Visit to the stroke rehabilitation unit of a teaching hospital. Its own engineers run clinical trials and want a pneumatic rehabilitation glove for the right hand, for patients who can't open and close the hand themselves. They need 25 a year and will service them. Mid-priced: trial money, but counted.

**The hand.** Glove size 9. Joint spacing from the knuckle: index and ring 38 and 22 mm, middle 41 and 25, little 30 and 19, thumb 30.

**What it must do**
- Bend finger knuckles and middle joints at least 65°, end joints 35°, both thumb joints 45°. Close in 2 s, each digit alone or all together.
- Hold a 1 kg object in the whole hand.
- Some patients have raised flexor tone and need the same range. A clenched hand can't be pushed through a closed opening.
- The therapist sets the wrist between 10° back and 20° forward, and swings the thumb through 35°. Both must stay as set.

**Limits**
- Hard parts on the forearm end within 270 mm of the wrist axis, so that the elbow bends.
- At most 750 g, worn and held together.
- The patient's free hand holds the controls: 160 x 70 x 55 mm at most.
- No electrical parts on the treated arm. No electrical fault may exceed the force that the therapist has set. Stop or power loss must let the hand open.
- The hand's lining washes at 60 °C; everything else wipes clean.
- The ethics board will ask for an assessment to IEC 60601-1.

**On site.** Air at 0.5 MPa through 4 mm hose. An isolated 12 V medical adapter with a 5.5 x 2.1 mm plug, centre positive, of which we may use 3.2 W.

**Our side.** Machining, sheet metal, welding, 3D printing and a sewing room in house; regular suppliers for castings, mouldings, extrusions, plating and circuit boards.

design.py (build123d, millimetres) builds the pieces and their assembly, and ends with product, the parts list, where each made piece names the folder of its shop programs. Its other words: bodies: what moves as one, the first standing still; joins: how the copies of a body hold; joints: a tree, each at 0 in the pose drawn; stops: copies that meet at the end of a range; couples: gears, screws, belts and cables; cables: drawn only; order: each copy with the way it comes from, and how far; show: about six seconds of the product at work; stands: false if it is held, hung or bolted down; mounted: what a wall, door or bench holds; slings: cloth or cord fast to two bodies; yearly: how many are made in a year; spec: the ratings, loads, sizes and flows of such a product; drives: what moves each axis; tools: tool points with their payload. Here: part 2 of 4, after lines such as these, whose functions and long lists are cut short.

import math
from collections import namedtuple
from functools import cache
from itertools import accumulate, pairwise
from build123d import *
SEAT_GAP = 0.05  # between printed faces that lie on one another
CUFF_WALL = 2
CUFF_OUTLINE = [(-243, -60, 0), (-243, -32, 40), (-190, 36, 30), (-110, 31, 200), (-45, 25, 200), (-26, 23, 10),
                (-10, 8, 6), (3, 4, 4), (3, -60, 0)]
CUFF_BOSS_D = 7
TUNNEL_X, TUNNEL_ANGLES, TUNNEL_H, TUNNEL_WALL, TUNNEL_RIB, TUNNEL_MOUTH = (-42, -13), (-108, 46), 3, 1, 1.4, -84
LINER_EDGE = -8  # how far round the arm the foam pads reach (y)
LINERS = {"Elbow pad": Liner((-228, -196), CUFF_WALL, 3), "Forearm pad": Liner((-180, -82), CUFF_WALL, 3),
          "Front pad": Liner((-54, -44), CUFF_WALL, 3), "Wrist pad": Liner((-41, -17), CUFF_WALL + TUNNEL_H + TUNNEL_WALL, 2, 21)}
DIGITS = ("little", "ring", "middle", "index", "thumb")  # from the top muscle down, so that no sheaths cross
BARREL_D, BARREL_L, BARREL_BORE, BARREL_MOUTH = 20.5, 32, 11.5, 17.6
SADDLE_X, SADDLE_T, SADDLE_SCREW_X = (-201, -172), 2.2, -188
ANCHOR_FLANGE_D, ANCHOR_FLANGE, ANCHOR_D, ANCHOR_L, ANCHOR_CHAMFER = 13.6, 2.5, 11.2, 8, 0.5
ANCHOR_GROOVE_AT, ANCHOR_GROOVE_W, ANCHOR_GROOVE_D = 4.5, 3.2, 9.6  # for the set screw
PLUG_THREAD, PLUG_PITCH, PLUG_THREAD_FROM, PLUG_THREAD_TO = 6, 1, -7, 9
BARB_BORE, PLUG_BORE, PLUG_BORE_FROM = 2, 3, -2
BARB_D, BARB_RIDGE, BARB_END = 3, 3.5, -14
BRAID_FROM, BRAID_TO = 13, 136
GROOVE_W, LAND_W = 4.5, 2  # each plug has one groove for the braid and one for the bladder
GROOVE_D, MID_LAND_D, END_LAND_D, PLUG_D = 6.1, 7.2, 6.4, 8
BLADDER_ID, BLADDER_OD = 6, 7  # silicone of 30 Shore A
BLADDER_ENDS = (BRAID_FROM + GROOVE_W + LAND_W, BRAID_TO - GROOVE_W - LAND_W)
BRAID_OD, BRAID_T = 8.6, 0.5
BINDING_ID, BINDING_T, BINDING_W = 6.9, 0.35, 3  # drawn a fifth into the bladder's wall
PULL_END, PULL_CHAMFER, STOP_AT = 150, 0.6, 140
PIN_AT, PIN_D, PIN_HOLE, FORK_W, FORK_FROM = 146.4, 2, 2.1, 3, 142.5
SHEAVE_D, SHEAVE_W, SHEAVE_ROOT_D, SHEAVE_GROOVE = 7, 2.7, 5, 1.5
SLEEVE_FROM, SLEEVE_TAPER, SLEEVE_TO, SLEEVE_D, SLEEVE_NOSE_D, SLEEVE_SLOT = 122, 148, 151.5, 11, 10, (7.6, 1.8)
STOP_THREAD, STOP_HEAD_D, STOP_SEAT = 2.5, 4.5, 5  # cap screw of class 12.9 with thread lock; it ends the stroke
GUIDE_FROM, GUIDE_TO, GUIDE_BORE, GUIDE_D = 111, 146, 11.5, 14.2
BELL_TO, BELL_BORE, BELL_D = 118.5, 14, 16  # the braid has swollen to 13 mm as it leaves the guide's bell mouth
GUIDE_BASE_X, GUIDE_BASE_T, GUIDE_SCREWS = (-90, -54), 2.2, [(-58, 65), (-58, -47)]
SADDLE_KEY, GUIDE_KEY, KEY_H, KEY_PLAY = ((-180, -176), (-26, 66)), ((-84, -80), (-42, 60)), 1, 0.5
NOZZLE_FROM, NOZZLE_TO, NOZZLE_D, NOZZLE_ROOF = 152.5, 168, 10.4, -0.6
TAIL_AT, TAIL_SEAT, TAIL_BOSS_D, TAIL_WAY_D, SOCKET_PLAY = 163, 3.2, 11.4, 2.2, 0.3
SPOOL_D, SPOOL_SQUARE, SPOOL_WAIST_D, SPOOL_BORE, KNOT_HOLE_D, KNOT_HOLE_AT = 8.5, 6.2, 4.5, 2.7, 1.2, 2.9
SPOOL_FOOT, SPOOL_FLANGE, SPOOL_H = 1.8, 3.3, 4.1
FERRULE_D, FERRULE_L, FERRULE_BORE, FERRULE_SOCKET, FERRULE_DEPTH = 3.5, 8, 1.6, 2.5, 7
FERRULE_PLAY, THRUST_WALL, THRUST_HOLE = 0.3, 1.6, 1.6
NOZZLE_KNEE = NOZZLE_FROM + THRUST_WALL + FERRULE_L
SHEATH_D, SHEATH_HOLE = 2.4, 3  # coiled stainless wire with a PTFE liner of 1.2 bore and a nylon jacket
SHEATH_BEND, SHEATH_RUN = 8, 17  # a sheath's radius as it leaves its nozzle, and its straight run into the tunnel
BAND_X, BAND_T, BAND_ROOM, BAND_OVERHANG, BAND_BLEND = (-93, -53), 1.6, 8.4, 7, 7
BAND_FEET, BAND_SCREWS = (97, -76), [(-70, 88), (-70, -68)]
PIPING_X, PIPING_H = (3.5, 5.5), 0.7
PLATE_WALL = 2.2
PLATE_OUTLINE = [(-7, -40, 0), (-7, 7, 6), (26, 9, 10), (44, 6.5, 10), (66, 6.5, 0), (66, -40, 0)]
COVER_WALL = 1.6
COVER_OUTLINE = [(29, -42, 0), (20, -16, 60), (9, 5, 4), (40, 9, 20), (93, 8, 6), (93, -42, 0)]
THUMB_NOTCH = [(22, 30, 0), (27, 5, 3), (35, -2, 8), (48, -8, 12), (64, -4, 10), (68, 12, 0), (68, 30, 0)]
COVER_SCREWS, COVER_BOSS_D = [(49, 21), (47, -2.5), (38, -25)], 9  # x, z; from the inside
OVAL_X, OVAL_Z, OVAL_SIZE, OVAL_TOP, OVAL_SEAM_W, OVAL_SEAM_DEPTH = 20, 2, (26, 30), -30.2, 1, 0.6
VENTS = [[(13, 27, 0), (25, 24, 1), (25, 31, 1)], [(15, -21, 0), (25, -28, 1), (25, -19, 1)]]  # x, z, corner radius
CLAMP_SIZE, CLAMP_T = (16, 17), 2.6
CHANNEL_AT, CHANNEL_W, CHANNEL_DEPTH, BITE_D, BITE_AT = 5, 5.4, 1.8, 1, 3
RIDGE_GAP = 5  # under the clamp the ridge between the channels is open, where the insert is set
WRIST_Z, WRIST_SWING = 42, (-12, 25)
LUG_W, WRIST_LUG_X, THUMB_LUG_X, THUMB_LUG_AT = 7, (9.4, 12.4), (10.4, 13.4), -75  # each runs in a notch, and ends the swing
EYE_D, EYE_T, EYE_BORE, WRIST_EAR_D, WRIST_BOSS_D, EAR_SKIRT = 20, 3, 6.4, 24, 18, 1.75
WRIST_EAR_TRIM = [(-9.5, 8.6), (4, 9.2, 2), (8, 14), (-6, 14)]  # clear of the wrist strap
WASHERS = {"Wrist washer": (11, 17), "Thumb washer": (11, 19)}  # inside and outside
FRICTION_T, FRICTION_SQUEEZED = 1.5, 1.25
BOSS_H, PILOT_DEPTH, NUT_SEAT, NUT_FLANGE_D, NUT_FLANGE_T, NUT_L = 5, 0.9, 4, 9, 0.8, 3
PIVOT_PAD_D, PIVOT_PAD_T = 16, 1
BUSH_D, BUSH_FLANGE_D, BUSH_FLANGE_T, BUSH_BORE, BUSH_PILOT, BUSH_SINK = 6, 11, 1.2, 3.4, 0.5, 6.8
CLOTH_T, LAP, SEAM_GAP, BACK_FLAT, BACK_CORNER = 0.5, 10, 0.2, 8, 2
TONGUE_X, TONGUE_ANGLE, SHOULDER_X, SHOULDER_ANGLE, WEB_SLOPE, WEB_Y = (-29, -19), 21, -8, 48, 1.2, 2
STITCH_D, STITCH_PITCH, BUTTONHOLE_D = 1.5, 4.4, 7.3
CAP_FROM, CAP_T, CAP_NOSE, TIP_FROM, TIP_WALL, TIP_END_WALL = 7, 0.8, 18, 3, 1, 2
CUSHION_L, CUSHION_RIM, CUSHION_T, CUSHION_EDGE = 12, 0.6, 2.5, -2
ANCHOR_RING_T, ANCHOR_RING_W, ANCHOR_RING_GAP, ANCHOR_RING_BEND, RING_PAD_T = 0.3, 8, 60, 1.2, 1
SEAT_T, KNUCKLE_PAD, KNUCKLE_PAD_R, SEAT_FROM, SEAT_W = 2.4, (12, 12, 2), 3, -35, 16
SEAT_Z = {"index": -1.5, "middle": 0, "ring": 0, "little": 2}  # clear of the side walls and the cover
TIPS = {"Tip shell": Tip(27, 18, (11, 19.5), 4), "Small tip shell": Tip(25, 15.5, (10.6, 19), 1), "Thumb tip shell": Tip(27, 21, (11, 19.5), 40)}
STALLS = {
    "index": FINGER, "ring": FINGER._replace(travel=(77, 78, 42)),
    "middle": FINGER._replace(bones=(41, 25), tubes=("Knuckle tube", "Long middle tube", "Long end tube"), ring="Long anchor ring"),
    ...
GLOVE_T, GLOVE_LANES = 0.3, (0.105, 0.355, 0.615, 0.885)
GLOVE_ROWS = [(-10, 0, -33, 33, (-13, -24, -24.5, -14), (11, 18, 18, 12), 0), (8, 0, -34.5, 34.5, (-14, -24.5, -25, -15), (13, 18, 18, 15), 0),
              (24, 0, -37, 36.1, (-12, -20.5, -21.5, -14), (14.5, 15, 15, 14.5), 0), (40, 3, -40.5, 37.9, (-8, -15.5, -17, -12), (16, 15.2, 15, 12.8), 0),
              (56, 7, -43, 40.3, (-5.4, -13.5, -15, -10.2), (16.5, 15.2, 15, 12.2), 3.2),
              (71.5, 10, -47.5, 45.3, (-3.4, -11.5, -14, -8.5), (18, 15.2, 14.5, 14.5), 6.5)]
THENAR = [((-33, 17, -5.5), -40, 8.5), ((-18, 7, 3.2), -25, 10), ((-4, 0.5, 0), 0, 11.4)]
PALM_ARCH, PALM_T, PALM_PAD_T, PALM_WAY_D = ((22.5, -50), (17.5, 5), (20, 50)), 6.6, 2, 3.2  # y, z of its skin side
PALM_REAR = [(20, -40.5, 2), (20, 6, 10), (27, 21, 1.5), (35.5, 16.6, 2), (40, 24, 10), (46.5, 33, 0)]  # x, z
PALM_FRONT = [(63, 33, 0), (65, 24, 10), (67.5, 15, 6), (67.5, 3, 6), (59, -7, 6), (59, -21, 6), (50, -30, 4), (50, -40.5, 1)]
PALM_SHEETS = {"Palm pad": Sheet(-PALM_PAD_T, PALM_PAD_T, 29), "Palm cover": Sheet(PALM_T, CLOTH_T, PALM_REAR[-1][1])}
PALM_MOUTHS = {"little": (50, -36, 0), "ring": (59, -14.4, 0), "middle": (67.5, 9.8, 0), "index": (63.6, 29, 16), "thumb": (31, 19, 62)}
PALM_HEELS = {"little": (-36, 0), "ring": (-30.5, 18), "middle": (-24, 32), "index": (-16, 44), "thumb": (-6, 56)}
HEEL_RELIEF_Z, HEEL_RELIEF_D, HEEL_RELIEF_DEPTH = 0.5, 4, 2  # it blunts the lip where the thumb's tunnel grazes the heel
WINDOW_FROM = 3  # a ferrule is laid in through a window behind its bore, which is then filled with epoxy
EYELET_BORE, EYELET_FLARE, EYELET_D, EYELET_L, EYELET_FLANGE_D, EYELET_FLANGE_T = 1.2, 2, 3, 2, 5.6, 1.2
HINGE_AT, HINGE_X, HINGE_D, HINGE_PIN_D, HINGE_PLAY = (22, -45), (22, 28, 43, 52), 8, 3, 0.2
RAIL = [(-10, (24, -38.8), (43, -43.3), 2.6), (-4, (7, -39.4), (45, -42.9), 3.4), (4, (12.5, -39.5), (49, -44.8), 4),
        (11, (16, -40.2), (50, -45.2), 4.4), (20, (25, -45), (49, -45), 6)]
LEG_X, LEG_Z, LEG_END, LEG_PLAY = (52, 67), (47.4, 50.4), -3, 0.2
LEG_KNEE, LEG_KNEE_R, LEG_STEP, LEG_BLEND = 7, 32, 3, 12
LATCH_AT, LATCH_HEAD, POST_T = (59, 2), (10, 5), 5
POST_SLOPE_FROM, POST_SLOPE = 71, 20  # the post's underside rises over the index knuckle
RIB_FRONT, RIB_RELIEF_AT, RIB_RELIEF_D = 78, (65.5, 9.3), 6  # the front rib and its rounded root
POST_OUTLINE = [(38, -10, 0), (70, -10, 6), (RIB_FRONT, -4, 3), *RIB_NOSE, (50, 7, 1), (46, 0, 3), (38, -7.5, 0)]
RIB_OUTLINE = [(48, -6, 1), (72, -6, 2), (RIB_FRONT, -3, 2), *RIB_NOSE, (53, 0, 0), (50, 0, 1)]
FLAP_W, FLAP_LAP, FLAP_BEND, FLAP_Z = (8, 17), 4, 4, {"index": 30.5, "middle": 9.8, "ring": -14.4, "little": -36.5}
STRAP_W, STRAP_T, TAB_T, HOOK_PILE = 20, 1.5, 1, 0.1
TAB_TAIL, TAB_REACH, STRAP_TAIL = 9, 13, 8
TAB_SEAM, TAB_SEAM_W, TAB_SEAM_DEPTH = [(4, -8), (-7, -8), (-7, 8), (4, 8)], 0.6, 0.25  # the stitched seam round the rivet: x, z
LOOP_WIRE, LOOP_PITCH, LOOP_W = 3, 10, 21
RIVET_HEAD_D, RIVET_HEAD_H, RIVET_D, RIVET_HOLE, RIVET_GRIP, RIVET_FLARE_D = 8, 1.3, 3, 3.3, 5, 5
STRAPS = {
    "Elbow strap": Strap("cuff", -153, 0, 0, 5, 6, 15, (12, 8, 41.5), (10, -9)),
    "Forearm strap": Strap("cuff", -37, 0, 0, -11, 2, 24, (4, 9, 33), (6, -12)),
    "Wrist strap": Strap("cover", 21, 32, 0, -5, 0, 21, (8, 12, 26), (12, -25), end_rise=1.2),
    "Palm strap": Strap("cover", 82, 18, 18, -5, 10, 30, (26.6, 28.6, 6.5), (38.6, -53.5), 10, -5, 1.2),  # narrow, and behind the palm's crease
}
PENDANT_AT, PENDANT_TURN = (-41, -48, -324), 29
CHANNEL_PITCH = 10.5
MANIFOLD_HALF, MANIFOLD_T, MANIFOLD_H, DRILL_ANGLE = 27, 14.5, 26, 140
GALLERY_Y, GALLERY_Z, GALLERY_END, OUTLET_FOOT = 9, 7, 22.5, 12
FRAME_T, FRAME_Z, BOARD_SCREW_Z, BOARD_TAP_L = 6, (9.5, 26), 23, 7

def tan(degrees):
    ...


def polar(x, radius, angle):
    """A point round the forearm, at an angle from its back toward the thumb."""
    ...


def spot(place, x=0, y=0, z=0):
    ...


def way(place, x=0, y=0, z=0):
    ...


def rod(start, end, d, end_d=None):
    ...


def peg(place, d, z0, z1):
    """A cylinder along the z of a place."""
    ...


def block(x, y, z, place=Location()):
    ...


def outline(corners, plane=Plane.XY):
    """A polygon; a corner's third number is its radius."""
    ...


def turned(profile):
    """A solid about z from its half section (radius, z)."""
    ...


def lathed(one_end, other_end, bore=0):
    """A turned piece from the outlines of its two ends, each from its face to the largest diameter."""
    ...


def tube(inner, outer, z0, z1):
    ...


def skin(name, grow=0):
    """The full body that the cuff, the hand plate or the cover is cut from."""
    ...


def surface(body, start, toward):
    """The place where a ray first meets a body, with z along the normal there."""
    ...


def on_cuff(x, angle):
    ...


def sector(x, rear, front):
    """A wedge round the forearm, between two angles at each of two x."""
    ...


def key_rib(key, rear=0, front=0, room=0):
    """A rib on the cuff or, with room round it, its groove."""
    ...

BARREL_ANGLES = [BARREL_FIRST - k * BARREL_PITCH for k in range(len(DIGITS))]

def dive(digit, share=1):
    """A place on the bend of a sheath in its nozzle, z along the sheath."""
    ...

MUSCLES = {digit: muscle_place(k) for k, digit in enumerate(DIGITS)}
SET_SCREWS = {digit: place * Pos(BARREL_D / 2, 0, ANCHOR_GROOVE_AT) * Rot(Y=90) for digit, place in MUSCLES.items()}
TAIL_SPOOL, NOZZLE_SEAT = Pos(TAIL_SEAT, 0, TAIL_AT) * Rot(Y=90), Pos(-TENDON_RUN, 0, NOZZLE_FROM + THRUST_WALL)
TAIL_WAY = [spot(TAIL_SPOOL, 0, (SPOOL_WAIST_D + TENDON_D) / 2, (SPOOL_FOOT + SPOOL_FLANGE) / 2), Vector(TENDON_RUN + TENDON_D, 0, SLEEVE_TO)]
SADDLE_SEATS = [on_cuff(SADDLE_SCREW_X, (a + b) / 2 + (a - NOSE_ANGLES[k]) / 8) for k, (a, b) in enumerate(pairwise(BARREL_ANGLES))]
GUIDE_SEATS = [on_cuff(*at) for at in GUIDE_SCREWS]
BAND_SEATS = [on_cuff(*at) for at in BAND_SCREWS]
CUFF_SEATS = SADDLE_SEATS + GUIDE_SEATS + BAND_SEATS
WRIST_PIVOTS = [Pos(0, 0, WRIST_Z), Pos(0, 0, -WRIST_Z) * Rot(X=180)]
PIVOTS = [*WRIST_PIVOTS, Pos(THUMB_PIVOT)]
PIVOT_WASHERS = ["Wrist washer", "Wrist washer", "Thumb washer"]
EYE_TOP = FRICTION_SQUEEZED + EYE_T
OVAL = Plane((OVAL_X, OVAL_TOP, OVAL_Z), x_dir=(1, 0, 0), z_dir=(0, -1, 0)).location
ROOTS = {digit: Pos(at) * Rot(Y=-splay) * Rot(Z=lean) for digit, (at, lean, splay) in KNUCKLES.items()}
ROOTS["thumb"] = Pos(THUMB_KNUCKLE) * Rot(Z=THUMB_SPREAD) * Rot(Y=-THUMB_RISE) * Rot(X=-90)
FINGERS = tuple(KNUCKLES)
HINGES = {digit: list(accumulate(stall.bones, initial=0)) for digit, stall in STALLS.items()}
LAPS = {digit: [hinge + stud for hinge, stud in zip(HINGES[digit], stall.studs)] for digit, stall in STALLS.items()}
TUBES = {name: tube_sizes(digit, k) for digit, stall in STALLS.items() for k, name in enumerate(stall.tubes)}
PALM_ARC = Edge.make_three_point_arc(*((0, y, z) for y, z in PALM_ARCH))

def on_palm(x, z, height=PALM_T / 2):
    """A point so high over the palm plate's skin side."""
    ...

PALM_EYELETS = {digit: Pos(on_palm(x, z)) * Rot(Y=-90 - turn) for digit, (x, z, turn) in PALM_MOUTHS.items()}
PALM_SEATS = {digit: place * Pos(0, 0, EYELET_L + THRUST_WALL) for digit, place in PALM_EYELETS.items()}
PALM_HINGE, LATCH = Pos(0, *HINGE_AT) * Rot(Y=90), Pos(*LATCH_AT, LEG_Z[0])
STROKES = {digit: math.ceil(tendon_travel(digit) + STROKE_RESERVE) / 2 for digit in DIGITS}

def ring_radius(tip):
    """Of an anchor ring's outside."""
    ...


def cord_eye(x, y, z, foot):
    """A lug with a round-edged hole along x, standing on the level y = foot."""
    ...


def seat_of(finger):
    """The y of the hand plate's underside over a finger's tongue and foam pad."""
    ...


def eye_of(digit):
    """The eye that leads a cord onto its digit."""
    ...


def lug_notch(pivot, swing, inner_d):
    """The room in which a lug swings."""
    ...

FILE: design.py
# ---------------------------------------------------------------- straps

def belt(*circles):
    """The centre line of webbing that passes round circles (centre, radius): a positive radius turns it left, and
    its two ends have none. Gives for each circle where the webbing meets it, where it leaves, and the angle turned."""
    runs = []
    for (a, ra), (b, rb) in pairwise(circles):
        heading = math.atan2(b.Y - a.Y, b.X - a.X) - math.asin((rb - ra) / (b - a).length)
        right = Vector(math.sin(heading), -math.cos(heading))
        runs.append((a + right * ra, b + right * rb, math.degrees(heading)))
    bends = [(before[1], after[0], radius, math.copysign((math.copysign(1, radius) * (after[2] - before[2])) % 360, radius))
             for (_, radius), (before, after) in zip(circles[1:], pairwise(runs))]
    return runs[0][0], bends, runs[-1][1]


def centre_line(route):
    start, bends, end = route
    with BuildLine() as line:
        for meets, leaves, _, _ in bends:
            run = Line(start, meets)
            TangentArc(meets, leaves, tangent=run % 1)
            start = leaves
        Line(start, end)
    return line.wire()


def webbing(route, thickness, width=STRAP_W):
    with BuildPart() as part:
        with BuildSketch():
            trace(centre_line(route), thickness)
        extrude(amount=width / 2, both=True)
    return part.part


def strap_plane(strap):
    """x toward the palm, y toward the thumb, z along the arm."""
    return Pos(strap.x, strap.tab_y, 0) * Rot(Z=strap.turn) * Pos(0, 0, 54) * Rot(Y=strap.lean) * Pos(0, -strap.tab_y, -54) * Plane.YZ.location


@cache
def strap_seats(name):
    """The flat seats of a strap's tab and of its fixed end, in its plane; x runs clockwise round the arm."""
    strap = STRAPS[name]
    plane, seats = strap_plane(strap), []
    for y, side in ((strap.tab_y, 1), (strap.end_y, -1)):
        hits = [plane.inverse() * surface(skin(strap.on), spot(plane, y, side * 100, z), way(plane, y=-side))
                for z in (0, -STRAP_W / 2, STRAP_W / 2)]
        normal = way(hits[0], z=1)
        height = side * (max(side * hit.position.Y for hit in hits) + 0.2 + strap.end_rise * (side < 0))
        seats.append(Pos(y, height, 0) * Rot(Z=math.degrees(math.atan2(normal.Y, normal.X)) - 90))
    return seats


TAB_FOLD = (LOOP_WIRE + TAB_T) / 2 + SEAT_GAP
TAB_BAR = Vector(TAB_REACH, TAB_T / 2 + TAB_FOLD)
TAB_TOP = 1.5 * TAB_T + SEAT_GAP
TAB_ROUTE = belt((Vector(-TAB_TAIL, TAB_T / 2), 0), (TAB_BAR, TAB_FOLD),
                 (Vector(RIVET_HEAD_D / 2 + 0.5, TAB_TOP + 4), -4), (Vector(-TAB_TAIL, TAB_TOP), 0))


def loop_place(name):
    return strap_seats(name)[0] * Pos(TAB_BAR) * Rot(Z=-STRAPS[name].hang)


def strap_route(name):
    """From the rivet on the little finger's side, round the palm, through the loop and back onto itself."""
    end, bar = strap_seats(name)[1], spot(loop_place(name), LOOP_PITCH)
    upper, big, lower = Vector(STRAPS[name].upper[:2]), STRAPS[name].upper[2], Vector(STRAPS[name].lower)
    out = [(spot(end, STRAP_TAIL, STRAP_T / 2), 0), (lower, STRAP_T / 2 - spot(end.inverse() * Pos(lower)).Y), (upper, big),
           (bar, -(LOOP_WIRE + STRAP_T) / 2 - SEAT_GAP)]
    first, second = belt(*out, (upper, 0))[1][:2]
    run, lap = second[0] - first[1], STRAP_T + HOOK_PILE
    return belt(*out, (upper, -big - lap), (first[1] + run / 4 + Vector(run.Y, -run.X).normalized() * lap, 0))


def rivet_places(name):
    """Under the heads, z outward."""
    tab, end = strap_seats(name)
    return [strap_plane(STRAPS[name]) * seat * Pos(0, height, shift) * Rot(X=-90)
            for seat, height, shift in ((tab, TAB_TOP + TAB_T / 2, 0), (end, STRAP_T, STRAPS[name].shift))]


def strap_pads(on):
    pads = []
    for name in (name for name, strap in STRAPS.items() if strap.on == on):
        for seat in strap_seats(name):
            with BuildPart() as pad:
                with BuildSketch(Plane.XZ):
                    RectangleRounded(2 * TAB_TAIL, STRAP_W, 2)
                extrude(amount=6)
            pads.append(strap_plane(STRAPS[name]) * seat * pad.part)
    return pads


def rivet_bosses(on):
    places = [place for name, strap in STRAPS.items() if strap.on == on for place in rivet_places(name)]
    hole = turned([(0, 0), (RIVET_HOLE / 2, 0), (RIVET_HOLE / 2, 1 - RIVET_GRIP - (RIVET_HOLE - RIVET_D) / 2), (RIVET_FLARE_D / 2, -RIVET_GRIP),
                   (RIVET_FLARE_D / 2, -RIVET_GRIP - 3), (0, -RIVET_GRIP - 3)])
    return [peg(place, RIVET_HEAD_D, -RIVET_GRIP, -3) for place in places], [place * hole for place in places]


def make_strap_tab():
    with BuildPart() as part:
        add(webbing(TAB_ROUTE, TAB_T))
        add(rod((0, -1, 0), (0, 4, 0), RIVET_D), mode=Mode.SUBTRACT)
        with BuildSketch(Plane.XZ.offset(-TAB_TOP - TAB_T / 2)):
            for a, b in pairwise(TAB_SEAM):
                SlotCenterPoint((Vector(a) + Vector(b)) / 2, b, TAB_SEAM_W)
        extrude(amount=TAB_SEAM_DEPTH, mode=Mode.SUBTRACT)
    return part.part


def strap(name):
    with BuildPart() as part:
        add(webbing(strap_route(name), STRAP_T, STRAPS[name].width))
        add(peg(strap_seats(name)[1] * Rot(X=-90), RIVET_D, -1, 3), mode=Mode.SUBTRACT)
    return part.part


def make_elbow_strap():
    return strap("Elbow strap")


def make_forearm_strap():
    return strap("Forearm strap")


def make_wrist_strap():
    return strap("Wrist strap")


def make_palm_strap():
    return strap("Palm strap")


def make_strap_loop():
    with BuildPart() as part:
        with BuildSketch(Plane.XZ):
            with Locations((LOOP_PITCH / 2, 0)):
                RectangleRounded(LOOP_PITCH + LOOP_WIRE, LOOP_W + 2 * LOOP_WIRE, LOOP_WIRE + 0.4)
                RectangleRounded(LOOP_PITCH - LOOP_WIRE, LOOP_W, 0.4, mode=Mode.SUBTRACT)
        extrude(amount=LOOP_WIRE / 2, both=True)
        fillet(part.edges().filter_by(Axis.Y, reverse=True), LOOP_WIRE / 2 - 0.05)
    return part.part


def make_strap_rivet():
    return turned([(0, RIVET_HEAD_H), (RIVET_HEAD_D / 2, RIVET_HEAD_H, 1), (RIVET_HEAD_D / 2, 0), (RIVET_D / 2, 0),
                   (RIVET_D / 2, 1 - RIVET_GRIP), (RIVET_FLARE_D / 2, -RIVET_GRIP), (0, -RIVET_GRIP)])


# ---------------------------------------------------------------- forearm

INSERT_HOLE = {2: 3, 2.5: 3.5, 3: 4}
INSERT_L, FOOT_T = 4, 2


def screw_feet(seats):
    """Round feet of one height, and the holes and spot faces in them."""
    feet = [peg(seat, CUFF_BOSS_D, -1, FOOT_T) for seat in seats]
    return feet, [cut for seat in seats for cut in (peg(seat, 2.9, -2, FOOT_T + 1), peg(seat, 5.4, FOOT_T, FOOT_T + 6))]


def tunnel():
    """An inner wall on three ribs. The sheaths bow freely behind it, and no strap presses them onto the arm."""
    (rear, front), (first, last) = TUNNEL_X, TUNNEL_ANGLES
    room, mouth = (first - 5, last - 3), (first - 5, TUNNEL_MOUTH)
    with BuildPart() as part:
        add(skin("cuff", -CUFF_WALL / 2))
        add(sector(TUNNEL_X, TUNNEL_ANGLES, TUNNEL_ANGLES), mode=Mode.INTERSECT)
        add(skin("cuff", -CUFF_WALL - TUNNEL_H - TUNNEL_WALL), mode=Mode.SUBTRACT)
        with BuildPart(mode=Mode.SUBTRACT):
            add([sector((rear + TUNNEL_RIB, front - TUNNEL_RIB), room, room), sector((front - 5, front + 1), mouth, mouth)])
            add(skin("cuff", -CUFF_WALL - TUNNEL_H), mode=Mode.SUBTRACT)
        add(peg(rivet_places("Forearm strap")[1], RIVET_HEAD_D + 1, -15, 0), mode=Mode.SUBTRACT)
    return part.part


def make_cuff():
    bosses, holes = rivet_bosses("cuff")
    with BuildPart() as part:
        add(skin("cuff"))
        add(strap_pads("cuff") + [key_rib(SADDLE_KEY), key_rib(GUIDE_KEY)])
        add(skin("cuff", -CUFF_WALL), mode=Mode.SUBTRACT)
        extrude(outline(CUFF_OUTLINE), 70, both=True, mode=Mode.INTERSECT)
        add([peg(dive(digit), SHEATH_HOLE + 0.6, -4, SHEATH_RUN + 2) for digit in DIGITS], mode=Mode.SUBTRACT)
        add([tunnel(), *(peg(pivot, WRIST_EAR_D, -EAR_SKIRT, EYE_TOP) for pivot in WRIST_PIVOTS)])
        extrude(outline(WRIST_EAR_TRIM), 50, both=True, mode=Mode.SUBTRACT)
        add(bosses + [peg(seat, CUFF_BOSS_D, -INSERT_L - 0.1, -1) for seat in CUFF_SEATS])
        for pivot in WRIST_PIVOTS:
            add([peg(pivot, EYE_BORE, -1, EYE_TOP + 1), peg(pivot, WRIST_BOSS_D + 1, -BOSS_H, FRICTION_SQUEEZED),
                 block((-2, WRIST_EAR_D), (-WRIST_BOSS_D / 2 - 0.6, WRIST_BOSS_D / 2 + 0.6), (-BOSS_H, FRICTION_SQUEEZED), pivot),
                 lug_notch(Pos(pivot.position), WRIST_SWING, WRIST_BOSS_D)], mode=Mode.SUBTRACT)
        add(holes + [peg(seat, INSERT_HOLE[2.5], -INSERT_L - 1, 1) for seat in CUFF_SEATS], mode=Mode.SUBTRACT)
    return part.part


def liner_face(name, depth):
    return skin("cuff", -LINERS[name].depth - SEAT_GAP - depth)


def liner(name):
    with BuildPart() as part:
        add(liner_face(name, 0))
        add(block(LINERS[name].x, (-60, LINER_EDGE), (-60, LINERS[name].top)), mode=Mode.INTERSECT)
        add(liner_face(name, LINERS[name].thickness), mode=Mode.SUBTRACT)
    return part.part


def make_wrist_pad():
    return liner("Wrist pad")


def make_elbow_pad():
    return liner("Elbow pad")


def make_forearm_pad():
    return liner("Forearm pad")


def make_front_pad():
    return liner("Front pad")


def make_anchor_bracket():
    _, holes = screw_feet(SADDLE_SEATS)
    spread = (BARREL_ANGLES[-1] - 7, BARREL_ANGLES[0] + 8)
    with BuildPart() as part:
        add(skin("cuff", SADDLE_T))
        add(sector(SADDLE_X, (spread[0], spread[1] + 4), spread), mode=Mode.INTERSECT)
        for place, angle in zip(MUSCLES.values(), BARREL_ANGLES):
            add(place * turned([(0, 0), (BARREL_D / 2, 0, 1), (BARREL_D / 2, BARREL_L, 1), (0, BARREL_L)]))
            out = spot(place.inverse() * Pos(place.position + polar(0, 1, angle)))
            upright = place * Rot(Z=math.degrees(math.atan2(out.Y, out.X)))
            add(block((-BARREL_D, 0), (-BARREL_D / 3, BARREL_D / 3), (1.5, BARREL_L - 1.5), upright))
        add([skin("cuff", SEAT_GAP), key_rib(SADDLE_KEY, SEAT_GAP, KEY_PLAY, 0.2)], mode=Mode.SUBTRACT)
        bore = turned([(0, -1), (BARREL_BORE / 2 + 1.3, -1), (BARREL_BORE / 2, 0.3), (BARREL_BORE / 2, ANCHOR_L + 1),
                       (BARREL_MOUTH / 2, BRAID_FROM), (BARREL_MOUTH / 2, BARREL_L + 1), (0, BARREL_L + 1)])
        add([place * bore for place in MUSCLES.values()], mode=Mode.SUBTRACT)
        add(holes + [peg(place, INSERT_HOLE[3], -BARREL_D / 2, 1) for place in SET_SCREWS.values()], mode=Mode.SUBTRACT)
    return part.part


def guide_lane():
    """One muscle's guide with its tapered nozzle, and what is cut from them."""
    with BuildPart() as lane:
        add(turned([(0, GUIDE_FROM), (BELL_D / 2, GUIDE_FROM), (BELL_D / 2, BELL_TO - 3), (GUIDE_D / 2, BELL_TO + 3), (GUIDE_D / 2, GUIDE_TO),
                    (NOZZLE_D / 2, NOZZLE_TO, 1.5), (0, NOZZLE_TO)]))
        add(peg(TAIL_SPOOL, TAIL_BOSS_D, NOZZLE_ROOF - TAIL_SEAT, SPOOL_FOOT))
        extrude(outline([(-GUIDE_D, GUIDE_FROM + 3), (0, GUIDE_FROM + 3), (0, NOZZLE_KNEE), (-GUIDE_D, NOZZLE_KNEE)], Plane.XZ), 2.8, both=True)
    with BuildPart() as ways:
        add(NOZZLE_SEAT * ferrule_hole(NOZZLE_TO - NOZZLE_FROM))
        add(block((-GUIDE_D, NOZZLE_ROOF), (-TAIL_BOSS_D / 2 - 0.2, TAIL_BOSS_D / 2 + 0.2), (NOZZLE_KNEE, NOZZLE_TO + 2)))
    with BuildPart() as socket:
        with BuildSketch(Plane(TAIL_SPOOL)):
            for turn in (0, 45):
                Rectangle(SPOOL_SQUARE + SOCKET_PLAY, SPOOL_SQUARE + SOCKET_PLAY, rotation=turn)
            Circle((SPOOL_D + SOCKET_PLAY) / 2, mode=Mode.INTERSECT)
        extrude(amount=SPOOL_FOOT)
        add([peg(TAIL_SPOOL, SPOOL_D + 1, SPOOL_FOOT, SPOOL_H), peg(TAIL_SPOOL, INSERT_HOLE[2.5], -INSERT_L - 1, 0)])
    bore = turned([(0, GUIDE_FROM - 1), (BELL_BORE / 2 + 0.2, GUIDE_FROM - 1), (GUIDE_BORE / 2, BELL_TO),
                   (GUIDE_BORE / 2, SLEEVE_TAPER + 0.5), (SLEEVE_NOSE_D / 2 + 0.2, NOZZLE_FROM), (0, NOZZLE_FROM)])
    return lane.part, [ways.part, bore, socket.part, rod(*TAIL_WAY, TAIL_WAY_D)]


def stop_slot(stroke):
    """The stop screw's head runs in a slot that ends the stroke both ways."""
    with BuildPart() as slot:
        with BuildSketch(Plane.YZ.offset(GUIDE_BORE / 4)):
            with Locations((0, STOP_AT - stroke / 2)):
                SlotOverall(stroke + STOP_HEAD_D + 0.2, STOP_HEAD_D + 0.6, rotation=90)
        extrude(amount=GUIDE_D / 2)
    return slot.part


def make_guide_block():
    """Five bores for the end sleeves, and five nozzles that turn the tendons' sheaths down through the cuff."""
    feet, holes = screw_feet(GUIDE_SEATS)
    lane, cuts = guide_lane()
    spread = (GUIDE_SCREWS[1][1] - 6, GUIDE_SCREWS[0][1] + 6)
    with BuildPart() as part:
        add(skin("cuff", GUIDE_BASE_T))
        add(sector(GUIDE_BASE_X, spread, spread), mode=Mode.INTERSECT)
        add(feet + [place * lane for place in MUSCLES.values()])
        add([skin("cuff", SEAT_GAP), key_rib(GUIDE_KEY, KEY_PLAY, SEAT_GAP, 0.2)], mode=Mode.SUBTRACT)
        add(holes + [place * cut for digit, place in MUSCLES.items() for cut in (*cuts, stop_slot(STROKES[digit]))], mode=Mode.SUBTRACT)
    return part.part


def band_section(x, grow):
    """An arch over the five guide bores, blended into a flat flank down to each foot."""
    axes = [Axis(place.position, way(place, z=1)).intersect(Plane.YZ.offset(x)) for place in MUSCLES.values()]
    tops = [(math.hypot(p.Y, p.Z) + BAND_ROOM + grow, math.degrees(math.atan2(p.Z, -p.Y))) for p in axes]
    over = BAND_OVERHANG + grow / 2
    arch = [polar(x, *top) for top in [(tops[0][0], tops[0][1] + over), *tops[1:-1], (tops[-1][0], tops[-1][1] - over)]]
    angles = [foot - math.copysign(12 - 5 * grow, foot) for foot in BAND_FEET]
    feet = [on_cuff(x, angle).position + polar(0, grow - 0.5, angle) for angle in angles]
    flanks = [arch[-1], feet[1], Vector(x, 0, 0), feet[0], arch[0]]
    section = Face(Wire([Edge.make_spline(arch), *(Edge.make_line(a, b) for a, b in pairwise(flanks))]))
    return section.fillet_2d(BAND_BLEND + grow, [section.vertices().sort_by_distance(end)[0] for end in (arch[0], arch[-1])]).outer_wire()


def make_band():
    feet, holes = screw_feet(BAND_SEATS)
    with BuildPart() as part:
        add(skin("cuff", BAND_T))
        add(sector(BAND_X, BAND_FEET[::-1], BAND_FEET[::-1]), mode=Mode.INTERSECT)
        add(Solid.make_loft([band_section(x, BAND_T) for x in BAND_X], ruled=True))
        add(feet)
        add(Solid.make_loft([band_section(x, 0) for x in (BAND_X[0] - 1, BAND_X[1] + 1)], ruled=True), mode=Mode.SUBTRACT)
        add(skin("cuff", SEAT_GAP), mode=Mode.SUBTRACT)
        add(holes, mode=Mode.SUBTRACT)
    return part.part


# ---------------------------------------------------------------- air muscles

def plug_stem(start, side):
    """A plug's end inside the muscle: the end land, the bladder's groove, a land and the braid's groove."""
    z = [start + side * d for d in (2 * (GROOVE_W + LAND_W), 2 * GROOVE_W + LAND_W, GROOVE_W + LAND_W, GROOVE_W, 0)]
    return [(BLADDER_ID / 2 - 0.2, z[0]), (END_LAND_D / 2, z[0] - side * 0.8), (END_LAND_D / 2, z[1]), (GROOVE_D / 2, z[1]),
            (GROOVE_D / 2, z[2]), (MID_LAND_D / 2, z[2]), (MID_LAND_D / 2, z[3]), (GROOVE_D / 2, z[3]), (GROOVE_D / 2, z[4]),
            (PLUG_D / 2, z[4])]


def plug_tail():
    """The supply plug's outer end: a barb for 4 x 2.5 hose, the M6 thread and its relief."""
    depth = 0.7 * PLUG_PITCH
    core, ridge = PLUG_THREAD / 2 - depth, BARB_END + 2.5
    return [(BARB_D / 2 - 0.1, BARB_END), (BARB_RIDGE / 2, ridge), (BARB_D / 2, ridge), (BARB_D / 2, PLUG_THREAD_FROM),
            (core, PLUG_THREAD_FROM), (PLUG_THREAD / 2, PLUG_THREAD_FROM + depth), (PLUG_THREAD / 2, PLUG_THREAD_TO),
            (core, PLUG_THREAD_TO), (core, BRAID_FROM - LAND_W), (PLUG_D / 2, BRAID_FROM - LAND_W)]


def plug_nose():
    return [(PLUG_D / 2 - PULL_CHAMFER, PULL_END), (PLUG_D / 2, PULL_END - PULL_CHAMFER)]


def make_supply_plug():
    with BuildPart() as part:
        add(lathed(plug_tail(), plug_stem(BRAID_FROM, 1), BARB_BORE))
        add(turned([(0, PLUG_BORE_FROM - PLUG_BORE / 2 / tan(59)), (PLUG_BORE / 2, PLUG_BORE_FROM), (PLUG_BORE / 2, BRAID_TO), (0, BRAID_TO)]),
            mode=Mode.SUBTRACT)
    return part.part


def make_pull_plug():
    with BuildPart() as part:
        add(lathed(plug_nose(), plug_stem(BRAID_TO, -1)))
        add(block((-PLUG_D, PLUG_D), (-FORK_W / 2, FORK_W / 2), (FORK_FROM, PULL_END)), mode=Mode.SUBTRACT)
        add(rod((0, -PLUG_D, PIN_AT), (0, PLUG_D, PIN_AT), PIN_HOLE), mode=Mode.SUBTRACT)
        add(rod((-PLUG_D, 0, STOP_AT), (PLUG_D, 0, STOP_AT), STOP_THREAD), mode=Mode.SUBTRACT)
    return part.part


def make_sheave():
    with BuildPart() as part:
        add(tube(PIN_HOLE, SHEAVE_D, -SHEAVE_W / 2, SHEAVE_W / 2))
        add(tube(SHEAVE_ROOT_D, SHEAVE_D + 1, -SHEAVE_GROOVE / 2, SHEAVE_GROOVE / 2), mode=Mode.SUBTRACT)
    return part.part


def ferrule_hole(length):
    way_in, bore = THRUST_HOLE / 2, (FERRULE_D + FERRULE_PLAY) / 2
    return turned([(0, -THRUST_WALL - 1), (way_in, -THRUST_WALL - 1), (way_in, 0), (bore, 0), (bore, length), (0, length)])


def make_sheath_ferrule():  # drawn before it is crimped
    floor = FERRULE_L - FERRULE_DEPTH
    with BuildPart() as part:
        add(tube(FERRULE_BORE, FERRULE_D, 0, FERRULE_L))
        add(turned([(0, floor - FERRULE_SOCKET / 2 / tan(59)), (FERRULE_SOCKET / 2, floor), (FERRULE_SOCKET / 2, FERRULE_L), (0, FERRULE_L)]),
            mode=Mode.SUBTRACT)
    return part.part


def make_tail_spool():
    with BuildPart() as part:
        add(tube(SPOOL_BORE, SPOOL_D, 0, SPOOL_H))
        add(tube(SPOOL_WAIST_D, SPOOL_D + 1, SPOOL_FOOT, SPOOL_FLANGE), mode=Mode.SUBTRACT)
        with BuildSketch():
            Circle(SPOOL_D)
            Rectangle(SPOOL_SQUARE, SPOOL_SQUARE, mode=Mode.SUBTRACT)
        extrude(amount=SPOOL_FOOT, mode=Mode.SUBTRACT)
        add(peg(Pos(KNOT_HOLE_AT, 0, 0), KNOT_HOLE_D, SPOOL_FLANGE, SPOOL_H), mode=Mode.SUBTRACT)
    return part.part


def make_end_sleeve():
    """It runs in the guide block, covers the braid as far as the plug reaches, and keeps the sheave's pin in."""
    wide, seat = BRAID_OD / 2 + 0.2, PLUG_D / 2 + 0.2
    with BuildPart() as part:
        add(turned([(wide, SLEEVE_FROM, 0.6), (SLEEVE_D / 2, SLEEVE_FROM), (SLEEVE_D / 2, SLEEVE_TAPER, 6), (SLEEVE_NOSE_D / 2, SLEEVE_TO, 0.5),
                    (0, SLEEVE_TO), (0, PULL_END + 0.3), (seat - PULL_CHAMFER - 0.3, PULL_END + 0.3),
                    (seat, PULL_END - PULL_CHAMFER), (seat, BRAID_TO + 1), (wide, BRAID_TO)]))
        with BuildSketch(Plane.XY.offset(SLEEVE_TO)):
            SlotOverall(*SLEEVE_SLOT)
        extrude(amount=SLEEVE_TAPER - SLEEVE_TO, mode=Mode.SUBTRACT)
        add([rod((0, 0, STOP_AT), (SLEEVE_D, 0, STOP_AT), STOP_THREAD + 0.4),
             rod((STOP_SEAT, 0, STOP_AT), (SLEEVE_D, 0, STOP_AT), STOP_HEAD_D + 0.4)], mode=Mode.SUBTRACT)
    return part.part

def anchor_ends():
    body, flange, floor = ANCHOR_D / 2, ANCHOR_FLANGE_D / 2, ANCHOR_GROOVE_D / 2
    groove = (ANCHOR_GROOVE_AT + ANCHOR_GROOVE_W / 2, ANCHOR_GROOVE_AT - ANCHOR_GROOVE_W / 2)
    return ([(body - ANCHOR_CHAMFER, ANCHOR_L), (body, ANCHOR_L - ANCHOR_CHAMFER), (body, groove[0]), (floor, groove[0]),
             (floor, groove[1]), (body, groove[1]), (body, 0), (flange, 0)],
            [(flange - ANCHOR_CHAMFER, -ANCHOR_FLANGE), (flange, ANCHOR_CHAMFER - ANCHOR_FLANGE)])


def make_anchor_bush():
    """Screwed along the supply plug, it draws the vented muscle just taut; the lock nut holds it there."""
    return lathed(*anchor_ends(), PLUG_THREAD)


def make_bladder():
    return tube(BLADDER_ID, BLADDER_OD, *BLADDER_ENDS)


def make_braid():
    neck, full = GROOVE_D / 2, BRAID_OD / 2 - BRAID_T
    inside = [(neck, BRAID_FROM), (neck, BRAID_FROM + GROOVE_W - 1), (full, BRAID_FROM + GROOVE_W + 0.5),
              (full, BRAID_TO - GROOVE_W - 0.5), (neck, BRAID_TO - GROOVE_W + 1), (neck, BRAID_TO)]
    return turned(inside + [(r + BRAID_T, z) for r, z in inside[::-1]])


def make_binding():
    return tube(BINDING_ID, BINDING_ID + 2 * BINDING_T, -BINDING_W / 2, BINDING_W / 2)


# ---------------------------------------------------------------- wrist and hand

@cache
def cover_seats():
    """On the outside of the hand plate, z out of the back of the hand."""
    return [Pos(surface(skin("plate"), (x, -60, z), (0, 1, 0)).position + Vector(0, -1, 0)) * Rot(X=90) for x, z in COVER_SCREWS]


def cord_channel():
    """It widens in front of the clamp, where the cords fan out. Behind it their tails lie open, and are pulled to set the tension."""
    (x, y), inner, outer = (size / 2 + 1 for size in OVAL_SIZE), CHANNEL_AT - CHANNEL_W / 2, CHANNEL_AT + CHANNEL_W / 2
    mouth = CLAMP_SIZE[0] / 2
    return [(-x, inner, 1), (x, inner, 0), (x, y, 0), (mouth, y, 0), (mouth, outer, 4), (-x, outer, 1)]


def knuckle_pad_place(finger):
    return ROOTS[finger] * Pos(TONGUE_X[1] - KNUCKLE_PAD[0] / 2, seat_of(finger), SEAT_Z[finger]) * Rot(X=-90)


def hinge_rail():
    """A wall on the little finger's side, with two knuckles; the front one takes the palm plate's thrust."""
    with BuildPart() as part:
        for y, rear, front, thickness in RAIL:
            with BuildSketch(Plane.XZ.offset(-y)):
                SlotCenterPoint((Vector(rear) + Vector(front)) / 2, front, thickness)
        loft(ruled=True)
        add(PALM_HINGE * turned([(0, HINGE_X[0]), (HINGE_D / 2, HINGE_X[0], 1), (HINGE_D / 2, HINGE_X[3], 1), (0, HINGE_X[3])]))
        add([peg(PALM_HINGE, HINGE_D + 0.8, HINGE_X[1] - HINGE_PLAY, HINGE_X[2]), peg(PALM_HINGE, HINGE_PIN_D, 0, 60)], mode=Mode.SUBTRACT)
    return part.part


def latch_post():
    """The leg's thrust goes into the front rib, and its foot stands on the ledge between the ribs."""
    ledge = LEG_KNEE - LEG_PLAY
    with BuildPart() as part:
        extrude(outline(POST_OUTLINE, Plane.XY.offset(LEG_Z[0])), POST_T, dir=(0, 0, -1))
        extrude(outline(RIB_OUTLINE, Plane.XY.offset(LEG_Z[0])), LEG_Z[1] - LEG_Z[0] - 0.4, dir=(0, 0, 1))
        extrude(Pos(LEG_X[0] - LEG_PLAY, 0, 0) * palm_section(), LEG_X[1] - LEG_X[0] + LEG_PLAY, dir=(1, 0, 0), mode=Mode.SUBTRACT)
        add([block((0, LEG_X[1]), (ledge, 20), (0, LEG_Z[1])), peg(Pos(RIB_RELIEF_AT), RIB_RELIEF_D, 0, LEG_Z[1])], mode=Mode.SUBTRACT)
        split(bisect_by=Plane((POST_SLOPE_FROM, 0, LEG_Z[0] - POST_T), z_dir=(-tan(POST_SLOPE), 0, 1)))
    return part.part


def make_hand_plate():
    """The white wrist piece, which runs on under the cover, ends behind the knuckles, and carries the stalls and the palm plate."""
    seats = [ROOTS[finger] * Pos(0, seat_of(finger), SEAT_Z[finger]) for finger in FINGERS]
    length, across = (SEAT_FROM, TONGUE_X[1] + 1), (-SEAT_W / 2, SEAT_W / 2)
    corner, thumb_lug = OVAL_SIZE[0] / 2 - 2, PIVOTS[2] * Rot(Z=THUMB_LUG_AT)
    with BuildPart() as part:
        add(skin("plate"))
        with BuildPart(mode=Mode.SUBTRACT):
            with BuildSketch(Plane(OVAL).offset(1)):
                RectangleRounded(*(size + 2 * OVAL_SEAM_W for size in OVAL_SIZE), corner + OVAL_SEAM_W)
            extrude(amount=-12)
            add(skin("plate", -OVAL_SEAM_DEPTH), mode=Mode.SUBTRACT)
        add(skin("plate", PIPING_H) & block(PIPING_X, (-40, -WRIST_EAR_D / 2 - 2), (-50, 50)))
        with BuildPart() as boss:
            with BuildSketch(Plane(OVAL)):
                RectangleRounded(*OVAL_SIZE, corner)
            extrude(amount=-10)
            fillet(boss.edges().group_by(Axis.Y)[0], 0.8)
        add([block(length, (-SEAT_T, 8), across, seat) & skin("cover", -COVER_WALL - 0.5) for seat in seats])
        add(skin("plate", -PLATE_WALL), mode=Mode.SUBTRACT)
        extrude(outline(PLATE_OUTLINE), 60, both=True, mode=Mode.INTERSECT)
        for vent in VENTS:
            extrude(outline(vent, Plane.XZ), 40, dir=(0, -1, 0), mode=Mode.SUBTRACT)
        add([block(length, (-10, 0), across, seat) & skin("plate", -0.3) for seat in seats])
        add([peg(pivot, WASHERS[washer][1] + 1, -BOSS_H, 0) for pivot, washer in zip(PIVOTS, PIVOT_WASHERS)])
        add([peg(seat, COVER_BOSS_D, -4, 0) for seat in cover_seats()])
        add(peg(OVAL, CUFF_BOSS_D + 1, -INSERT_L - CHANNEL_DEPTH, -1))
        # For each finger a flat seat, under which its foam pad and its tongue are sewn, and an eye for its cord
        for finger, seat in zip(FINGERS, seats):
            root, (pad_l, pad_w, _) = ROOTS[finger], KNUCKLE_PAD
            add([block((TONGUE_X[1], 20), (-30, 30), (-12.6, 12.6), root), block((SEAT_FROM - 6, 0), (-15, -SEAT_T), (-pad_w / 2, pad_w / 2), seat),
                 block((-pad_l / 2 - 0.5, pad_l), (-pad_w / 2 - 0.1, pad_w / 2 + 0.1), (0, 5), knuckle_pad_place(finger))], mode=Mode.SUBTRACT)
            add(root * cord_eye(*eye_of(finger), seat_of(finger) - 1))
            with Locations(root * Pos(sum(TONGUE_X) / 2, seat_of(finger), 0) * Rot(X=90)), GridLocations(STITCH_PITCH, STITCH_PITCH, 2, 2):
                Cylinder(STITCH_D / 2, 2 * SEAT_T + 1, mode=Mode.SUBTRACT)
        add([hinge_rail(), latch_post()])
        add(peg(LATCH, INSERT_HOLE[3], -POST_T - 2, 0), mode=Mode.SUBTRACT)
        for pivot in PIVOTS:
            add([peg(pivot, WRIST_EAR_D + 1, 0, EYE_TOP + 1), peg(pivot, EYE_BORE, -PILOT_DEPTH, 1), peg(pivot, INSERT_HOLE[3], -BOSS_H, 0),
                 peg(pivot, NUT_FLANGE_D + 0.4, -BOSS_H, -NUT_SEAT), peg(pivot, PIVOT_PAD_D + 0.4, -2 * BOSS_H, -BOSS_H)], mode=Mode.SUBTRACT)
        for place, (inner, outer) in [*((pivot, WRIST_LUG_X) for pivot in WRIST_PIVOTS), (thumb_lug, THUMB_LUG_X)]:
            extrude(outline([(inner - 2, 0.4 - BOSS_H), (outer, 0.4 - BOSS_H), (outer, EYE_TOP - 0.3), (inner, EYE_TOP - 0.3), (inner, -0.4),
                             (inner - 2, -0.4)], Plane(place * Plane.XZ.location)), LUG_W / 2, both=True)
        for seat in cover_seats():
            add([peg(seat, CUFF_BOSS_D + 0.4, 0, 8), peg(seat, 2.9, -6, 1), peg(seat, 5.4, -22, -FOOT_T)], mode=Mode.SUBTRACT)
        add(peg(OVAL, INSERT_HOLE[3], -10, 1), mode=Mode.SUBTRACT)
        with Locations(OVAL):
            Box(RIDGE_GAP, 2 * CHANNEL_AT, 2 * CHANNEL_DEPTH, mode=Mode.SUBTRACT)
        for side in (1, -1):
            extrude(outline([(x, side * y, r) for x, y, r in cord_channel()], Plane(OVAL).offset(1)), CHANNEL_DEPTH + 1, dir=way(OVAL, z=-1),
                    mode=Mode.SUBTRACT)
    return part.part


def palm_layer(height):
    """All that lies more than so high over the palm plate's skin side."""
    return rod(PALM_ARC.arc_center - Vector(10, 0, 0), PALM_ARC.arc_center + Vector(80, 0, 0), 2 * (PALM_ARC.radius - height))


def palm_section():
    """Seen along the arm: the arch from the hinge, the thick knee round the side of the hand, and the leg."""
    arch = lambda height: [tuple(on_palm(0, z, height))[1:] for z in (HINGE_AT[1], 0, PALM_REAR[-1][1])]
    knee = (LEG_KNEE + PALM_T / 3, LEG_Z[1])
    with BuildSketch() as section:
        with BuildLine():
            inner, outer = ThreePointArc(arch(0)), ThreePointArc(arch(PALM_T))
            RadiusArc(outer @ 1, knee, -LEG_KNEE_R)
            Polyline(knee, (LEG_END, LEG_Z[1]), (LEG_END, LEG_Z[0]), (LEG_KNEE, LEG_Z[0]), (LEG_KNEE, LEG_Z[0] - LEG_STEP), inner @ 1)
            Line(inner @ 0, outer @ 0)
        make_face()
        fillet(section.vertices().sort_by_distance(inner @ 1)[0], LEG_BLEND)
    return Plane.YZ * section.sketch


def palm_way(digit):
    """The middle of a sheath's tunnel, from the heel to the window behind its ferrule."""
    (z, turn), seat = PALM_HEELS[digit], PALM_SEATS[digit]
    heel, run = Vector(PALM_REAR[0][0], z), Vector(1, 0).rotate(Axis.Z, turn)
    start, inside = (on_palm(*tuple(heel + run * step)[:2]) for step in (-4, 0))
    return Edge.make_spline([start, spot(seat, z=FERRULE_L + 1)], [(inside - start).normalized(), way(seat, z=-1)])


def make_palm_plate():
    """It takes the sheaths' thrust to both sides of the hand plate, and with the thumb base set wide it swings open to let the hand in."""
    bore, (rear, front), edge = FERRULE_D + FERRULE_PLAY, HINGE_X[1:3], PALM_REAR[0][1]
    window = block((-bore / 2 - 0.1, bore / 2 + 0.1), (-bore / 2 - 0.05, PALM_T), (WINDOW_FROM, WINDOW_FROM + FERRULE_L + 0.4))
    leg = [(LEG_X[0], 41, 8), (LEG_X[0], 55), (LEG_X[1], 55), (LEG_X[1], 44, 6)]
    with BuildPart() as part:
        extrude(palm_section(), 80, dir=(1, 0, 0))
        extrude(outline([*PALM_REAR, *leg, *PALM_FRONT], Plane.XZ), 40, both=True, mode=Mode.INTERSECT)
        chamfer(part.edges().filter_by(Axis.Z).group_by(Axis.Y)[0], 1)
        with BuildSketch(Plane.YZ.offset(rear)):
            with Locations(HINGE_AT):
                Circle(HINGE_D / 2)
            Polygon((HINGE_AT[0] + HINGE_D / 3, HINGE_AT[1] - HINGE_D / 3), *(tuple(on_palm(0, edge + step, height))[1:] for step, height in
                    ((0, PALM_T - 0.1), (2, PALM_T / 2), (2, 0.1))), (HINGE_AT[0] - HINGE_D / 3, HINGE_AT[1] + HINGE_D / 3), align=None)
        extrude(amount=front - rear)
        with BuildSketch(Plane(LATCH)), Locations((0, -LATCH_HEAD[0] / 2)):
            SlotCenterToCenter(LATCH_HEAD[0], 3.4, rotation=90)
        extrude(amount=LEG_Z[1] - LEG_Z[0], mode=Mode.SUBTRACT)
        add(peg(PALM_HINGE, HINGE_PIN_D + HINGE_PLAY, 0, 60), mode=Mode.SUBTRACT)
        for digit, seat in PALM_SEATS.items():
            path = palm_way(digit)
            with BuildSketch(Plane(path @ 0, z_dir=path % 0)):
                Circle(PALM_WAY_D / 2)
            sweep(path=path, mode=Mode.SUBTRACT)
            add([seat * ferrule_hole(WINDOW_FROM + 1), seat * window,
                 peg(PALM_EYELETS[digit], EYELET_D + 0.1, -1, EYELET_L), peg(PALM_EYELETS[digit], EYELET_FLANGE_D + 2, -3, 0)], mode=Mode.SUBTRACT)
        add(peg(Pos(on_palm(PALM_REAR[0][0], HEEL_RELIEF_Z)) * Rot(Y=90), HEEL_RELIEF_D, -1, HEEL_RELIEF_DEPTH), mode=Mode.SUBTRACT)
    return part.part


def palm_plan(name):
    return [(x, min(z, PALM_SHEETS[name].top), radius) for x, z, radius in PALM_REAR + PALM_FRONT]


def palm_sheet(name):
    low, thickness, _ = PALM_SHEETS[name]
    with BuildPart() as part:
        extrude(outline(palm_plan(name), Plane.XZ), 40, dir=(0, 1, 0))
        add(palm_layer(low), mode=Mode.INTERSECT)
        add(palm_layer(low + thickness), mode=Mode.SUBTRACT)
    return part.part


def make_palm_pad():
    return palm_sheet("Palm pad")


def make_palm_cover():  # the gripping face, of the stalls' cloth; it closes the windows
    return palm_sheet("Palm cover")


def flap_place(finger):
    """On the palm cover's front edge, x along the arm, y out of the palm."""
    edge = on_palm(PALM_MOUTHS[finger][0], FLAP_Z[finger], PALM_T + CLOTH_T)
    return Plane(edge, x_dir=(1, 0, 0), z_dir=Vector(1, 0, 0).cross(PALM_ARC.arc_center - edge)).location


def flap_route(finger):
    """A lap on the palm cover, the free run, and a lap on the stall."""
    size, inward = TUBES[STALLS[finger].tubes[0]], flap_place(finger).inverse() * ROOTS[finger]
    near, far = (spot(inward, x) for x in (size.end - 1 - FLAP_LAP, size.end - 1))
    crest = Vector(near.Y - far.Y, far.X - near.X).normalized()
    near, far = (Vector(point.X, point.Y) + crest * (size.bore / 2 + 1.45 * CLOTH_T) for point in (near, far))
    return belt((Vector(-FLAP_LAP, CLOTH_T / 2), 0), (Vector(1, CLOTH_T / 2 - FLAP_BEND), -FLAP_BEND), (near + crest * FLAP_BEND, FLAP_BEND), (far, 0))


def flap_edge(finger):
    """Seen from the palm side: x and half the width."""
    start, bends, end = flap_route(finger)
    return [(start.X - 1, FLAP_W[0] / 2), (bends[0][1].X, FLAP_W[0] / 2), (end.X / 2, FLAP_W[1] / 2), (end.X + 1, FLAP_W[1] / 2)]


def flap(finger):
    half = flap_edge(finger)
    with BuildPart() as part:
        add(webbing(flap_route(finger), CLOTH_T))
        extrude(outline(half + [(x, -z) for x, z in half[::-1]], Plane.XZ), 30, both=True, mode=Mode.INTERSECT)
    return part.part


def make_index_flap():
    return flap("index")


def make_middle_flap():
    return flap("middle")


def make_ring_flap():
    return flap("ring")


def make_little_flap():
    return flap("little")


def make_hand_cover():
    bosses, holes = rivet_bosses("cover")
    with BuildPart() as part:
        add(skin("cover"))
        add(strap_pads("cover"))
        add(skin("cover", -COVER_WALL), mode=Mode.SUBTRACT)
        extrude(outline(COVER_OUTLINE), 70, both=True, mode=Mode.INTERSECT)
        extrude(outline(THUMB_NOTCH, Plane.XY.offset(20)), 50, dir=(0, 0, 1), mode=Mode.SUBTRACT)
        # Room for the cuff's lower ear, and a notch for the key of the thumb's clamp screw
        add([peg(WRIST_PIVOTS[1], WRIST_EAR_D + 3, -BOSS_H, 20), peg(PIVOTS[2], 4, 0, 20), block((-2, 2), (0, 9), (0, 20), PIVOTS[2])],
            mode=Mode.SUBTRACT)
        add(bosses + [peg(seat, CUFF_BOSS_D, 0, 30) & skin("cover", -COVER_WALL / 2) for seat in cover_seats()])
        add(holes + [peg(seat, INSERT_HOLE[2.5], -1, INSERT_L + 1) for seat in cover_seats()], mode=Mode.SUBTRACT)
    return part.part


def make_cord_clamp():
    """Holds the rear ends of the four fingers' cords; when it is slackened, each is drawn to its tension."""
    reach = CHANNEL_W / 2 - 0.3
    with BuildPart() as part:
        with BuildSketch():
            RectangleRounded(*CLAMP_SIZE, 5)
        extrude(amount=CLAMP_T)
        fillet(part.edges().group_by(Axis.Z)[-1], 0.8)
        add([rod((x, y - reach, 0.1), (x, y + reach, 0.1), BITE_D) for x in (BITE_AT, -BITE_AT) for y in (CHANNEL_AT, -CHANNEL_AT)])
        with Locations((0, 0, CLAMP_T)):
            CounterSinkHole(1.7, 3.4, counter_sink_angle=90)
    return part.part


def bush_ends():
    end, flange = -BUSH_PILOT, BUSH_FLANGE_D / 2
    return [(BUSH_D / 2 - 0.2, end), (BUSH_D / 2, end + 0.2), (BUSH_D / 2, EYE_TOP), (flange, EYE_TOP)], [(flange, EYE_TOP + BUSH_FLANGE_T)]


def make_pivot_bush():
    """It ends short of its seat, so that the screw sets the squeeze of the rubber washer."""
    top = EYE_TOP + BUSH_FLANGE_T
    with BuildPart() as part:
        add(lathed(*bush_ends(), BUSH_BORE))
        add(turned([(0, top), (BUSH_SINK / 2, top), (0, top - BUSH_SINK / 2)]), mode=Mode.SUBTRACT)
    return part.part


def make_wrist_washer():
    return tube(*WASHERS["Wrist washer"], 0, FRICTION_T)


def make_thumb_washer():
    return tube(*WASHERS["Thumb washer"], 0, FRICTION_T)


def make_pivot_pad():
    with BuildPart() as part:
        with BuildSketch():
            Circle(PIVOT_PAD_D / 2)
        extrude(amount=PIVOT_PAD_T)
    return part.part


def make_knuckle_pad():
    with BuildPart() as part:
        with BuildSketch():
            RectangleRounded(*KNUCKLE_PAD[:2], KNUCKLE_PAD_R)
        extrude(amount=KNUCKLE_PAD[2])
    return part.part


# ---------------------------------------------------------------- glove: one sewn piece, drawn in a part for each joint

def glove_plane(row):
    return Plane(Pos(row[0], 0, 0) * Rot(Y=row[1]) * Plane.YZ.location)


def glove_section(row, inset):
    _, _, low, high, backs, palms, dip = row
    lanes = [low + inset + (high - low - 2 * inset) * share for share in GLOVE_LANES]
    back, palm = ([Vector(y + side * inset, z) for y, z in zip(ys, lanes)] for ys, side in ((backs, 1), (palms, -1)))
    ridges = [back[0], *(point for a, b in pairwise(back) for point in ((a + b) / 2 + Vector(dip - 1, 0), b))]
    points = [Vector((backs[0] + palms[0]) / 2, low + inset), *ridges, Vector((backs[-1] + palms[-1]) / 2, high - inset), *palm[::-1]]
    steps = accumulate((4, 3, 3, 3, 3, 3, 3, 4, 4, 6, 6, 6, 4), initial=0)
    return Wire([Edge.make_spline([glove_plane(row).from_local_coords(point) for point in points], periodic=True, parameters=list(steps))])


@cache
def glove_hand(inset=0):
    return Solid.make_loft([glove_section(row, inset) for row in GLOVE_ROWS])


def glove_radius(digit, k):
    """Of the glove's outside on a bone: in the stall's lap, or in the ring's pad."""
    in_ring = k == len(LAPS[digit]) - 1
    return ring_radius(TIPS[STALLS[digit].tip]) - in_ring * (ANCHOR_RING_T + RING_PAD_T)


def glove_mouth(finger, inset):
    """Where a finger leaves the glove's hand."""
    row, k = GLOVE_ROWS[-1], DIGITS.index(finger)
    back, palm, z = row[4][k], row[5][k], row[2] + (row[3] - row[2]) * GLOVE_LANES[k]
    return glove_plane(row) * Pos((back + palm) / 2, z) * Wire([Edge.make_ellipse((palm - back) / 2 - 0.8 - inset, glove_radius(finger, 0) - 1 - inset)])


def thenar_sections(inset):
    return [ROOTS["thumb"] * Pos(at) * Rot(Z=lean) * Plane.YZ.location * Wire.make_circle(radius - inset) for at, lean, radius in THENAR]


def thenar(inset=0):
    return Solid.make_loft(thenar_sections(inset), ruled=True)


def glove_root(digit, inset=0):
    """From the hand to the stall's first stud."""
    lap = LAPS[digit][0]
    hoop = lambda x: ROOTS[digit] * Plane.YZ.offset(x).location * Wire.make_circle(glove_radius(digit, 0) - inset)
    start = thenar_sections(inset)[-1] if digit == "thumb" else glove_mouth(digit, inset)
    return Solid.make_loft([start, hoop(lap - LAP / 2), hoop(lap)], ruled=True)


def make_glove():
    front = glove_plane(GLOVE_ROWS[-1])
    with BuildPart() as part:
        add(glove_hand())
        add([glove_hand(GLOVE_T).split(front.offset(-GLOVE_T), Keep.BOTTOM), thenar(GLOVE_T)], mode=Mode.SUBTRACT)
        for finger in FINGERS:
            extrude(Face(glove_mouth(finger, GLOVE_T)), GLOVE_T, both=True, mode=Mode.SUBTRACT)
    return part.part


def make_glove_thenar():
    with BuildPart() as part:
        add(thenar())
        add([thenar(GLOVE_T), glove_hand()], mode=Mode.SUBTRACT)
    return part.part


def glove_base(digit):
    with BuildPart() as part:
        add(glove_root(digit))
        add(glove_root(digit, GLOVE_T), mode=Mode.SUBTRACT)
    return part.part


def glove_sleeve(digit, k):
    """Over the middle joint from stud to stud, or over the end joint and the tip; about the digit's axis as z."""
    start, radius, tip = LAPS[digit][k - 1], glove_radius(digit, k - 1), TIPS[STALLS[digit].tip]
    if k < len(LAPS[digit]):
        outside = [(radius, start), (radius, HINGES[digit][k]),
                   (glove_radius(digit, k), LAPS[digit][k] - LAP / 2), (glove_radius(digit, k), LAPS[digit][k])]
        return turned(outside + [(r - GLOVE_T, z) for r, z in outside[::-1]])
    joint, bore = HINGES[digit][-1], tip.bore / 2
    end = joint + tip.length - CAP_T - TIP_END_WALL - CUSHION_T
    outside = [(radius, start), (bore, joint - TIP_FROM), (bore - 1, joint + TIP_FROM), (bore - 2, end - 8), (bore / 2, end - 2.2), (bore / 6, end - 0.3)]
    return turned([*outside, (0, end - 0.3), (0, end - 0.3 - GLOVE_T), *((r - GLOVE_T, z - GLOVE_T * (z > joint)) for r, z in outside[::-1])])


# ---------------------------------------------------------------- valve pendant

PENDANT = Pos(PENDANT_AT) * Rot(Z=PENDANT_TURN)
CHANNELS = [(k - (len(DIGITS) - 1) / 2) * CHANNEL_PITCH for k in range(len(DIGITS))]
BOARD_SCREWS = [side * 1.5 * CHANNEL_PITCH for side in (-1, 1)]
BOARD_Y = MANIFOLD_T + FRAME_T  # the side that carries the parts
INLET = Pos(-MANIFOLD_HALF, GALLERY_Y, GALLERY_Z) * Rot(Y=-90)
